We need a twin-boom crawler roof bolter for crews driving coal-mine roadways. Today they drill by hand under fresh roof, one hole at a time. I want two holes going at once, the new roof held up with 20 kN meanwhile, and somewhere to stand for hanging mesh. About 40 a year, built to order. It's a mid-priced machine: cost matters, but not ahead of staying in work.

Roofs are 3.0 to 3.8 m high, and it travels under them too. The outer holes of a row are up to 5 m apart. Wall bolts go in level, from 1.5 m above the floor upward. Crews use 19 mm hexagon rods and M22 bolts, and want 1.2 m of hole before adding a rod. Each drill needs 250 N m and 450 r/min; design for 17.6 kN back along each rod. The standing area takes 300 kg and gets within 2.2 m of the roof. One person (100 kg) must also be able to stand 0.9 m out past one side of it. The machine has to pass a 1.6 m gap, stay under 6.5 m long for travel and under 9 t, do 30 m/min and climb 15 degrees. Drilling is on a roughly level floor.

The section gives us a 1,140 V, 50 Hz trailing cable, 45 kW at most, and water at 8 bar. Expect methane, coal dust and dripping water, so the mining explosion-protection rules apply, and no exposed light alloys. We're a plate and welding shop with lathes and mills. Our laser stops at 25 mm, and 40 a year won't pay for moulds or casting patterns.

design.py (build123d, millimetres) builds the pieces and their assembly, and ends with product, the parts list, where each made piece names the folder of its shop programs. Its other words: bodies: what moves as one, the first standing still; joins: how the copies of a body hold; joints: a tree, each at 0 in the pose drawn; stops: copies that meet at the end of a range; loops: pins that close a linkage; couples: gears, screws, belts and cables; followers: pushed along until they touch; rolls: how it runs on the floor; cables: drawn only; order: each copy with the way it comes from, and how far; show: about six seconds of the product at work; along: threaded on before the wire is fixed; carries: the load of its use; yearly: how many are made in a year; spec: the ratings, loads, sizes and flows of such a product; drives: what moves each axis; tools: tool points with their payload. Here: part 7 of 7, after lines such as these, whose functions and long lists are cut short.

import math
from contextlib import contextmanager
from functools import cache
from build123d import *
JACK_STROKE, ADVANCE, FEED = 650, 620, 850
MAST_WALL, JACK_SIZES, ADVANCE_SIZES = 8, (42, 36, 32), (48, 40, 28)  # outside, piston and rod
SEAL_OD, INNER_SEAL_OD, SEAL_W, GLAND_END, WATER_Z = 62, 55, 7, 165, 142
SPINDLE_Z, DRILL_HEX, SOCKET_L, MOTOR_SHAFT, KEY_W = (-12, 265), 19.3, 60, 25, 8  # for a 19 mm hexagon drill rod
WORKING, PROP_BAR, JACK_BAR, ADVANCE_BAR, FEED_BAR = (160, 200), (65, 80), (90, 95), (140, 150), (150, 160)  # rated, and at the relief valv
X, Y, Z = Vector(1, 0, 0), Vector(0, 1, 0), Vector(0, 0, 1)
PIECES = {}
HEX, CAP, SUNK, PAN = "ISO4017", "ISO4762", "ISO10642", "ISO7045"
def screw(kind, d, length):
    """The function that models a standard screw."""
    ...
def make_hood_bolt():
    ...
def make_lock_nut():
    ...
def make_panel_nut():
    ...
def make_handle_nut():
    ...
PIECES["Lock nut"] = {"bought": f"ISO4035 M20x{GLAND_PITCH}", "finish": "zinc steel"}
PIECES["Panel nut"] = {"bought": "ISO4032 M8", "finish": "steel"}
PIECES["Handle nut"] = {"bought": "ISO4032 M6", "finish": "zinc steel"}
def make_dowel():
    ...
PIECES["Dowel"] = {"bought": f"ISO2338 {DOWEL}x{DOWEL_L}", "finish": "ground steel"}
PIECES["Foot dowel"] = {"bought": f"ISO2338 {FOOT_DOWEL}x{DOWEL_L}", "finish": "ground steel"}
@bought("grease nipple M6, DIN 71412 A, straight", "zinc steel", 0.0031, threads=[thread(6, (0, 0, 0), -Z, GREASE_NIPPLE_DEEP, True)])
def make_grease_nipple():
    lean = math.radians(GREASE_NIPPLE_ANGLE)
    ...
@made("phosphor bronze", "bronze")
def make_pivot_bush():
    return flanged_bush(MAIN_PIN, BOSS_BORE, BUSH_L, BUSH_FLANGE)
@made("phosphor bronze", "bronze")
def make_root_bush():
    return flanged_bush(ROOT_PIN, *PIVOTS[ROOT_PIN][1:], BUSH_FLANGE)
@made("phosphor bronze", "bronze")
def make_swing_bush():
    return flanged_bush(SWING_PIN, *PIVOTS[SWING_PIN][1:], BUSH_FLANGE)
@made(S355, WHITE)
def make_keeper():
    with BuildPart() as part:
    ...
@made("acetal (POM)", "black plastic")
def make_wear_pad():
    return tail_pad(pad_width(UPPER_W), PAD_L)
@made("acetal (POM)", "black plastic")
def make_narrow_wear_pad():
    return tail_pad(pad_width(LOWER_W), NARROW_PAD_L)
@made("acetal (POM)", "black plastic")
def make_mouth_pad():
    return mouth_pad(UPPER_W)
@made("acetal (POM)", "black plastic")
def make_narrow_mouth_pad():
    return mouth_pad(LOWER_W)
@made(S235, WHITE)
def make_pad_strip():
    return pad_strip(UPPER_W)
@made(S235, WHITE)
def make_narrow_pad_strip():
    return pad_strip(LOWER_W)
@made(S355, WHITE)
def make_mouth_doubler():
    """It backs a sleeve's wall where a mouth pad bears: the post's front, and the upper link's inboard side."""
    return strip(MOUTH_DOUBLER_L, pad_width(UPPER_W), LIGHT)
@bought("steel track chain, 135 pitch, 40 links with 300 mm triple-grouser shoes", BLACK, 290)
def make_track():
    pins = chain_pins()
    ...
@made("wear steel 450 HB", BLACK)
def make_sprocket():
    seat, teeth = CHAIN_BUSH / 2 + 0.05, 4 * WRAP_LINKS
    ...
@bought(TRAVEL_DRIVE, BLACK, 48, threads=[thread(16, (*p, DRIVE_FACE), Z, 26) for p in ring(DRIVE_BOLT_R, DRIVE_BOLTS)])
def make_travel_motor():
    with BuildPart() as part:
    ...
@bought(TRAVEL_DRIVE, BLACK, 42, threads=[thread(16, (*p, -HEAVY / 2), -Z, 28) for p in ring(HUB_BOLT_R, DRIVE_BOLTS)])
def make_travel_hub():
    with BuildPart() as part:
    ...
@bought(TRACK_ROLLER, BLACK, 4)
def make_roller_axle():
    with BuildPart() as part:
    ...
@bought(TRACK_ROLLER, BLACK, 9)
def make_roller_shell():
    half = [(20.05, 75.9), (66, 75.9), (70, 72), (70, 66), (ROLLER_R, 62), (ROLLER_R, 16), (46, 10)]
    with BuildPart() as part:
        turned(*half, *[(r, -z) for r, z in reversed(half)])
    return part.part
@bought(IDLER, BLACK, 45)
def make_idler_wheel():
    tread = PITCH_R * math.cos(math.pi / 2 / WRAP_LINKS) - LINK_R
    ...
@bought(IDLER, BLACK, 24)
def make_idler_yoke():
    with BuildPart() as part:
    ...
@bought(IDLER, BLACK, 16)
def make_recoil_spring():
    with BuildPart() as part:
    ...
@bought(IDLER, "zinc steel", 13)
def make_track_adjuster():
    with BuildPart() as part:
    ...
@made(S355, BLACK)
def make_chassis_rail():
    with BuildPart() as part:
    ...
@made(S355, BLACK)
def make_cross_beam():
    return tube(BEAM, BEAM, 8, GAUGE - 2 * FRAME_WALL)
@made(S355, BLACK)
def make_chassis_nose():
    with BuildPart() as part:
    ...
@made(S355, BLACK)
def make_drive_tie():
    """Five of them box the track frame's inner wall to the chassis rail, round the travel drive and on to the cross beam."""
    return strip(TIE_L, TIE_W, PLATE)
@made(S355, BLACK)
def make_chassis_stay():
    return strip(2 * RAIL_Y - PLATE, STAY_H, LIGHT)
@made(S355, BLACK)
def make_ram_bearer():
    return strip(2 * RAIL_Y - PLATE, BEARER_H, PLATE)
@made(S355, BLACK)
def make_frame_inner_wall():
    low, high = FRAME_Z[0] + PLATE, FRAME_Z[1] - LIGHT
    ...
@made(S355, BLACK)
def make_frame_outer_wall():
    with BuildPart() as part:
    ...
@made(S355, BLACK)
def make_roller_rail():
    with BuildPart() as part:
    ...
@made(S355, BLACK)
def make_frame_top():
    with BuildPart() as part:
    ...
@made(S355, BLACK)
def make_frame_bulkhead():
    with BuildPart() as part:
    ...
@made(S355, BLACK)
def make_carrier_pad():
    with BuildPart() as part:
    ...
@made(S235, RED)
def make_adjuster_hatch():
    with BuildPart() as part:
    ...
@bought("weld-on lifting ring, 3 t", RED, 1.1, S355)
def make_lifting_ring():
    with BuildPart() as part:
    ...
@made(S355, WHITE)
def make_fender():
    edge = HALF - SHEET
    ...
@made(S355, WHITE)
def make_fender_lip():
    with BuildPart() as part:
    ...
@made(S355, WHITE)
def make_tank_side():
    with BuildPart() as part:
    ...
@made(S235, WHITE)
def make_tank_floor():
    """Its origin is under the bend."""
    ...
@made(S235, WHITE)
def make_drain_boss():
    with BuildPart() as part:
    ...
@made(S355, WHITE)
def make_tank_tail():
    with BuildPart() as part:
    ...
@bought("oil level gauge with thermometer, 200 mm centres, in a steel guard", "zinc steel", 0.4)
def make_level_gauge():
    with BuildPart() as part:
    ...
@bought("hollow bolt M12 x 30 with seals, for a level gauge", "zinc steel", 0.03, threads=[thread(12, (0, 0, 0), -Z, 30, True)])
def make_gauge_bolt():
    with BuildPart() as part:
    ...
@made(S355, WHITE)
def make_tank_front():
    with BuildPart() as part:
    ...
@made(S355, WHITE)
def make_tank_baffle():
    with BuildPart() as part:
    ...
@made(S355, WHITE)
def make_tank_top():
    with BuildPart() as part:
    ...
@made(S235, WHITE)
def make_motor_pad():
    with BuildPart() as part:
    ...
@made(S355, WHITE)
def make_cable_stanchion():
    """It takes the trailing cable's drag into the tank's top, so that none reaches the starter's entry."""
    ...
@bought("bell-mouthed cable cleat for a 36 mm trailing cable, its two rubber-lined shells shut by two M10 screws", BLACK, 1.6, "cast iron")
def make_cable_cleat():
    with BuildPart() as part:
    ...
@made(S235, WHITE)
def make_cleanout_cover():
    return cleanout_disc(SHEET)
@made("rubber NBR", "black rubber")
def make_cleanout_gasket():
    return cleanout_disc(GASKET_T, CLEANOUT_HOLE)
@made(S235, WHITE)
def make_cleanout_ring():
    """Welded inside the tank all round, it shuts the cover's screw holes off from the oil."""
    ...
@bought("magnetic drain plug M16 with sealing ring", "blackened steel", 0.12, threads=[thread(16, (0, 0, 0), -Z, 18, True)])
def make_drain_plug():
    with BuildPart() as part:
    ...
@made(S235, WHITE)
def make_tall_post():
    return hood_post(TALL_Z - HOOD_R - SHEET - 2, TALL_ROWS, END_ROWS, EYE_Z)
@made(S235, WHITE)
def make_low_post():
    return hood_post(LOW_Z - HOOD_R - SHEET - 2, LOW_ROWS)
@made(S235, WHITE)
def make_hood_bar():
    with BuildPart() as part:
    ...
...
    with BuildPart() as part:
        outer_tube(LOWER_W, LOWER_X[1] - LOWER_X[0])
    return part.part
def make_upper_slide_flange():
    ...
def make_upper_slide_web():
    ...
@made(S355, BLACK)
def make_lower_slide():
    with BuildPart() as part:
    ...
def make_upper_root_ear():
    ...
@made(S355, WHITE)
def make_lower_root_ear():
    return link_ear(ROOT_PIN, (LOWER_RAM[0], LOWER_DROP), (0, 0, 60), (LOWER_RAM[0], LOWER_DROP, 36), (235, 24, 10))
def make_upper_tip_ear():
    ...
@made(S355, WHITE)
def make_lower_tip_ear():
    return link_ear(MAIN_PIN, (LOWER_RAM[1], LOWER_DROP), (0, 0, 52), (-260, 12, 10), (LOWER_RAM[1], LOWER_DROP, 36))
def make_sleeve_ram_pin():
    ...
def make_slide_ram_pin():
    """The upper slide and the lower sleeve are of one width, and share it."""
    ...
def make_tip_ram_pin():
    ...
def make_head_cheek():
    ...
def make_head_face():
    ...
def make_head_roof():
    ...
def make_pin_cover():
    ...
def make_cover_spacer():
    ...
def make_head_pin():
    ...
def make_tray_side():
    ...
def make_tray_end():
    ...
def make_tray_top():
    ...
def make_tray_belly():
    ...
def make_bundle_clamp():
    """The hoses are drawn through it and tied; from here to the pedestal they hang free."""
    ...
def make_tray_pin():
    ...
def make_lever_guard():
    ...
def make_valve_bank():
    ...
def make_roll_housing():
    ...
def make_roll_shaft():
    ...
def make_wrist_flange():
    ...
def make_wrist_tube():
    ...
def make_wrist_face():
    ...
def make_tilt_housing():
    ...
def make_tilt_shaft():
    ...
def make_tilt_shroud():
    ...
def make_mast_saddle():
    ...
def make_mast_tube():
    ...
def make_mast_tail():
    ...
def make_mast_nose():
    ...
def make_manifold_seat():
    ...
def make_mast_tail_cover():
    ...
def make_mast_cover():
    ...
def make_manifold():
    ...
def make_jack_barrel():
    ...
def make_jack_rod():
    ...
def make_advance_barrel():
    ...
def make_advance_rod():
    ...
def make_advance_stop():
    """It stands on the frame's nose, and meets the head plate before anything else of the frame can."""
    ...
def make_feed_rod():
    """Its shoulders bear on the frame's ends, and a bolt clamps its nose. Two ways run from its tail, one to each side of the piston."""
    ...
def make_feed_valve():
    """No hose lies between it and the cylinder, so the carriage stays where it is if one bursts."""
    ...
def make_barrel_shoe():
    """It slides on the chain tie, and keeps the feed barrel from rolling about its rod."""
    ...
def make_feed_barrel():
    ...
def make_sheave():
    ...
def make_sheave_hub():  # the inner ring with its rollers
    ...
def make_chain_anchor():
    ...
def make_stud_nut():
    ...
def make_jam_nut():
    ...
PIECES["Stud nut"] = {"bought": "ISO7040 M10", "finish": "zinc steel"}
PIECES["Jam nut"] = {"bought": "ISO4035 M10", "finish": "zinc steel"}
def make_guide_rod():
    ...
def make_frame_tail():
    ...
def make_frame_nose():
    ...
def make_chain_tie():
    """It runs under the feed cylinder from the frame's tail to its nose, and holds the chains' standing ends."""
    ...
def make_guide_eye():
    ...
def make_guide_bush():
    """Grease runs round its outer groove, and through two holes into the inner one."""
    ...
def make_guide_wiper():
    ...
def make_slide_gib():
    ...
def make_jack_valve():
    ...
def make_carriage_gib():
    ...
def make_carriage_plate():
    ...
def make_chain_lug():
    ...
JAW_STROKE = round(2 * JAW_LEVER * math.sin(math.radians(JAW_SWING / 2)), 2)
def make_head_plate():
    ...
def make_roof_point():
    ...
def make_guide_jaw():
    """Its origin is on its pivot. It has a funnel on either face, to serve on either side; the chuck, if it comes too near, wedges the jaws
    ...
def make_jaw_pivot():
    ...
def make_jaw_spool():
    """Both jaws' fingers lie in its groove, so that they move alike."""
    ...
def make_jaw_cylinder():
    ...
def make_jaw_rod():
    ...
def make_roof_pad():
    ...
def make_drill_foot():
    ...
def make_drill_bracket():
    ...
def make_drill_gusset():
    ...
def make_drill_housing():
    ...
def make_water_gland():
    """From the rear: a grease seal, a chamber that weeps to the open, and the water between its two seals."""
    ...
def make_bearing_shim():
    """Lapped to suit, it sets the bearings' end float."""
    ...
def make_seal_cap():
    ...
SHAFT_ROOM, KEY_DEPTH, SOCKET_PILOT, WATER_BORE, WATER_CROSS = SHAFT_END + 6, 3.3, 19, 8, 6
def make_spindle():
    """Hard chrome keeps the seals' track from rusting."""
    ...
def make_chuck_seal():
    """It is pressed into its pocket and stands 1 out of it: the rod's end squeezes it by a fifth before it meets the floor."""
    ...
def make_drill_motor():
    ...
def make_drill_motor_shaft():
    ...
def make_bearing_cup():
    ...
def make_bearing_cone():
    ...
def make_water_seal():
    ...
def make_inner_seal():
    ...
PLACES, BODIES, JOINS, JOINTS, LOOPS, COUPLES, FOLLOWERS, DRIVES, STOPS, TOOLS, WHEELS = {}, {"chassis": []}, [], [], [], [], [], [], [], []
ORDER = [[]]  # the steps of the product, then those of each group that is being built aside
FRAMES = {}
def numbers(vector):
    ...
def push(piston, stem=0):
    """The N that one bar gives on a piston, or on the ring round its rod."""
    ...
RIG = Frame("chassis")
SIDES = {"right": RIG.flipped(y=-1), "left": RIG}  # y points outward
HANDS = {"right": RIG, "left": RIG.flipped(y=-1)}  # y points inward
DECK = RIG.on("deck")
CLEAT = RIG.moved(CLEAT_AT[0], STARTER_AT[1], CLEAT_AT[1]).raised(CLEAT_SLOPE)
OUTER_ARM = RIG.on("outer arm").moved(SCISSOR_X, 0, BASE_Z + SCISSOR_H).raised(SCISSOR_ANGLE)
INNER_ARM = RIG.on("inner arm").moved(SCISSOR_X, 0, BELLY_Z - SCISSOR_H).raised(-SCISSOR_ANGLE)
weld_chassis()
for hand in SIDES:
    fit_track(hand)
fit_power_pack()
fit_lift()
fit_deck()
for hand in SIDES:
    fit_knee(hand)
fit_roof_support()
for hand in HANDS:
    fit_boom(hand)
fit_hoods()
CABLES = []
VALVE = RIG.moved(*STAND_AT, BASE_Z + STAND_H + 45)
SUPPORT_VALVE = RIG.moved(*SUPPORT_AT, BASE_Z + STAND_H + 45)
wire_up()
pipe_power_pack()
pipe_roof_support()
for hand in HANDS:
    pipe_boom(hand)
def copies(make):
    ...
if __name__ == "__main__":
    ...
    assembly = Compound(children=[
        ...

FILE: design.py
        *copies(LOWER_RAM_UNIT.barrel),  # Lower telescope barrel
        *copies(LOWER_RAM_UNIT.rod),  # Lower telescope rod
        *copies(make_slide_ram_pin),  # Slide ram pin
        *copies(make_tip_ram_pin),  # Tip ram pin
        *copies(make_root_pin),  # Root pin
        *copies(make_upper_sleeve),  # Upper sleeve
        *copies(make_upper_root_ear),  # Upper root ear
        *copies(make_pitch_bracket),  # Pitch bracket
        *copies(make_pitch_top_lug),  # Pitch top lug
        *copies(make_pitch_gusset),  # Pitch gusset
        *copies(UPPER_RAM_UNIT.barrel),  # Upper telescope barrel
        *copies(UPPER_RAM_UNIT.rod),  # Upper telescope rod
        *copies(make_sleeve_ram_pin),  # Sleeve ram pin
        *copies(make_upper_slide_flange),  # Upper slide flange
        *copies(make_upper_slide_web),  # Upper slide web
        *copies(make_upper_tip_ear),  # Upper tip ear
        *copies(PITCH_RAM.barrel),  # Pitch barrel
        *copies(PITCH_RAM.rod),  # Pitch rod
        *copies(make_head_face),  # Head face
        *copies(make_head_cheek),  # Head cheek
        *copies(make_head_roof),  # Head roof
        *copies(make_dowel),  # Dowel
        *copies(make_work_lamp),  # Work lamp
        *copies(make_roll_housing),  # Roll housing
        *copies(make_roll_shaft),  # Roll shaft
        *copies(make_head_pin),  # Head pin
        *copies(make_pin_cover),  # Pin cover
        *copies(make_cover_spacer),  # Cover spacer
        *copies(screw(HEX, 8, 50)),  # Hex bolt M8x50
        *copies(make_tray_end),  # Tray end
        *copies(make_tray_top),  # Tray top
        *copies(make_tray_side),  # Tray side
        *copies(make_tray_belly),  # Tray belly
        *copies(make_lever_guard),  # Lever guard
        *copies(make_bundle_clamp),  # Bundle clamp
        *copies(make_valve_bank),  # Valve bank
        *copies(make_tray_pin),  # Tray pin
        *copies(screw(HEX, 12, 45)),  # Hex bolt M12x45
        *copies(make_wrist_tube),  # Wrist tube
        *copies(make_wrist_flange),  # Wrist flange
        *copies(make_wrist_face),  # Wrist face
        *copies(make_hood_bolt),  # Hood bolt
        *copies(make_tilt_housing),  # Tilt housing
        *copies(make_tilt_shaft),  # Tilt shaft
        *copies(screw(CAP, 16, 60)),  # Cap screw M16x60
        *copies(make_tilt_shroud),  # Tilt shroud
        *copies(screw(CAP, 8, 16)),  # Cap screw M8x16
        *copies(make_mast_saddle),  # Mast saddle
        *copies(make_mast_tube),  # Mast tube
        *copies(make_mast_tail),  # Mast tail
        *copies(make_mast_nose),  # Mast nose
        *copies(make_manifold_seat),  # Manifold seat
        *copies(make_mast_tail_cover),  # Mast tail cover
        *copies(make_mast_cover),  # Mast cover
        *copies(screw(SUNK, 12, 35)),  # Countersunk screw M12x35
        *copies(make_manifold),  # Manifold
        *copies(make_jack_barrel),  # Jack barrel
        *copies(make_jack_rod),  # Jack rod
        *copies(make_advance_barrel),  # Advance barrel
        *copies(make_advance_rod),  # Advance rod
        *copies(make_frame_tail),  # Frame tail
        *copies(make_chain_tie),  # Chain tie
        *copies(make_chain_anchor),  # Chain anchor
        *copies(make_jam_nut),  # Jam nut
        *copies(make_stud_nut),  # Stud nut
        *copies(screw(CAP, 8, 40)),  # Cap screw M8x40
        *copies(make_guide_rod),  # Guide rod
        *copies(make_feed_rod),  # Feed rod
        *copies(make_feed_barrel),  # Feed barrel
        *copies(make_barrel_shoe),  # Barrel shoe
        *copies(make_sheave_hub),  # Sheave hub
        *copies(make_sheave),  # Sheave
        *copies(make_slide_gib),  # Slide gib
        *copies(make_guide_eye),  # Guide eye
        *copies(make_guide_bush),  # Guide bush
        *copies(make_guide_wiper),  # Guide wiper
        *copies(make_carriage_gib),  # Carriage gib
        *copies(make_frame_nose),  # Frame nose
        *copies(make_feed_valve),  # Feed valve
        *copies(make_carriage_plate),  # Carriage plate
        *copies(make_chain_lug),  # Chain lug
        *copies(make_jack_valve),  # Jack valve

        *copies(screw(CAP, 6, 35)),  # Cap screw M6x35
        *copies(make_advance_stop),  # Advance stop
        *copies(screw(CAP, 12, 55)),  # Cap screw M12x55
        *copies(make_head_plate),  # Head plate
        *copies(make_roof_point),  # Roof point
        *copies(make_roof_pad),  # Roof pad
        *copies(screw(SUNK, 12, 45)),  # Countersunk screw M12x45
        *copies(make_jaw_cylinder),  # Jaw cylinder
        *copies(make_jaw_rod),  # Jaw rod
        *copies(screw(CAP, 6, 40)),  # Cap screw M6x40
        *copies(make_jaw_spool),  # Jaw spool
        *copies(screw(CAP, 8, 35)),  # Cap screw M8x35
        *copies(make_guide_jaw),  # Guide jaw
        *copies(make_jaw_pivot),  # Jaw pivot
        *copies(make_drill_foot),  # Drill foot
        *copies(make_drill_bracket),  # Drill bracket
        *copies(make_drill_gusset),  # Drill gusset
        *copies(make_drill_housing),  # Drill housing
        *copies(make_bearing_cup),  # Bearing cup
        *copies(make_spindle),  # Spindle
        *copies(make_bearing_cone),  # Bearing cone
        *copies(make_chuck_seal),  # Chuck seal
        *copies(make_bearing_shim),  # Bearing shim
        *copies(make_water_gland),  # Water gland
        *copies(make_inner_seal),  # Inner seal
        *copies(make_water_seal),  # Water seal
        *copies(make_seal_cap),  # Seal cap
        *copies(screw(CAP, 4, 10)),  # Cap screw M4x10
        *copies(screw(CAP, 10, 35)),  # Cap screw M10x35
        *copies(make_drill_motor),  # Drill motor
        *copies(make_drill_motor_shaft),  # Drill motor shaft
        *copies(make_door_panel),  # Door panel
        *copies(make_door),  # Door
        *copies(make_hinge_post),  # Hinge post
        *copies(make_hinge_flag),  # Hinge flag
        *copies(make_latch_housing),  # Latch housing
        *copies(make_latch_cam),  # Latch cam
        *copies(make_door_handle),  # Door handle
        *copies(make_handle_nut),  # Handle nut
        *copies(make_side_panel),  # Side panel
        *copies(make_tall_hood),  # Tall hood
        *copies(make_low_hood),  # Low hood
        *copies(make_data_plate),  # Data plate
        *copies(make_type_plate),  # Type plate
        *copies(make_lock_nut),  # Lock nut
        *copies(make_start_button),  # Start button
        *copies(make_methane_sensor),  # Methane sensor
        *copies(make_pressure_gauge),  # Pressure gauge
        *copies(make_brow_panel),  # Brow panel
        *copies(make_tail_panel),  # Tail panel
        *copies(make_vent_guard),  # Vent guard
        *copies(make_lamp_guard),  # Lamp guard
        *copies(make_panel_nut),  # Panel nut
        *copies(make_alarm),  # Alarm
        *copies(make_water_inlet),  # Water inlet
        *copies(make_eye_bolt),  # Eye bolt
        *copies(make_hose_guard),  # Hose guard
        *copies(make_skirt),  # Skirt
    ])


def both(**moves):
    return {f"{hand} {joint}": to for hand in HANDS for joint, to in moves.items()}


AIM = both(swing=-24, pitch=-22, telescope=80)
DRILLS = [frame for name, frame in FRAMES.items() if name.endswith("drill")]
product = {
    "name": "Twin-boom crawler roof bolter",
    "yearly": 40,

    "pieces": {name: PIECES[name] for name in PLACES},
    "bodies": BODIES,
    "joins": JOINS,
    "joints": JOINTS,
    "stops": STOPS,
    "loops": LOOPS,
    "couples": COUPLES,
    "followers": FOLLOWERS,
    "rolls": {"along": [1, 0, 0], "wheels": WHEELS},
    "drives": DRIVES,
    "tools": TOOLS,
    # 1140 V, 3 x 28 A: trailing cable to the starter, and from its vacuum contactor and overload relay to the motor.
    # The trailing cable's earth core ends in the starter; from there one goes to the motor, and a lead to the chassis's earth screw.
    # 36 V, 3 A: from the starter's transformer to the tail lamp, the headlamp, the two work lamps and the safe supply.
    # 12 V, 0.5 A, intrinsically safe (Ex ib I): from the safe supply to J1 of the trip board. It feeds all that lies outside a flameproof case.
    # The methane sensor (J4) sounds the alarm (J6) on gas, and else feeds the tank's level and temperature switch (J10) and the stops in series: hood (J2), post (J3), right and left tray (J7, J8).
    # Behind them the start button (J9) pulls in two relays, which hold themselves through their contacts in series and keep the starter's pilot input (J5) live.
    # A stop, gas, hot or low oil or a loss of supply drops both, and nothing runs until the start button is pressed again.
    # Oil, 140 l/min, up to 200 bar within 42 kW at the pump's shaft: lever valves work every axis, so that none has an encoder; stopping the motor stops them all.
    # All centres are open, and lie in series: pump, lever valve, support valve, and the flow divider, which gives each boom's bank 70 l/min whatever the other does.
    # The lever valve's selector gives oil either to the tracks or to the support valve and the booms, so that the rig cannot be driven while it drills.
    # Port reliefs hold prop, jacks, advance and feed to their lower pressures. Pump, travel motors and drill motors drain their cases to the tank.
    # Jack, advance and feed lie in tandem, so only one presses at a time. The jack is set and locked; the drill's thrust then unloads it, and does not add to it.
    # Their reliefs need pilot oil for their high setting, through the thrust valve and the valve in the upper telescope cylinder. Beyond 20 degrees of swing, with the telescope out, or if a pilot hose fails, they hold each to 10 kN, so that an upright mast's own thrust cannot tip the rig.
    # A settling roof can still load the locked jacks up to their check valves' relief, which must yet be piloted down too.
    # Against a level or leaning mast, the prop holds the rig down.
    # Water, 8 bar: from the inlet through the cooler and each bank's water valve to the gland, the spindle and the drill rod.
    # Behind the cooler a thermostatic valve lets 11 l/min run to the floor while the oil is over 45 C, so that it is cooled with no drill at work.
    "cables": CABLES,
    "order": ORDER[0],
    "show": [
        {"move": {"roll": 500, "lift": -350, "support lift": -600}, "seconds": 1.2},
        {"move": {"lift": 0, **AIM, **both(roll=90, tilt=90)}, "seconds": 1.6},
        {"move": {**AIM, "support lift": 0, **both(jack=520, jaws=-JAW_STROKE)}, "seconds": 0.8},
        {"move": {**AIM, **both(advance=500, spindle=720)}, "seconds": 0.8, "steady": True},
        {"move": {**AIM, **both(jaws=0, feed=FEED, spindle=1800)}, "seconds": 1.2, "steady": True},
        {"move": {**AIM, **both(feed=0, advance=0)}, "seconds": 0.7},
    ],
    "carries": [{"on": ["Deck plate-1"], "newtons": 3000}, {"on": ["Wing tread-1"], "newtons": 1000}, {"on": ["Roof bar-1", "Roof bar-2"], "newtons": 20000}],
    "spec": {"grams": 7000000, "volts": 1140, "watts": 45000,
             "flows": [{"of": "water", "bar": 8, "bore": WATER_CROSS, "in": numbers(f.point((WATER_Z, 0, -34))), "out": numbers(f.point((SPINDLE_Z[1] - 5, 0, 0)))} for f in DRILLS],
             "loads": [{"on": tool["on"], "at": tool["at"], "newtons": round(push(ADVANCE_SIZES[1]) * ADVANCE_BAR[0], -2), "way": numbers(f.way(-X))} for f, tool in zip(DRILLS, TOOLS)]},
}
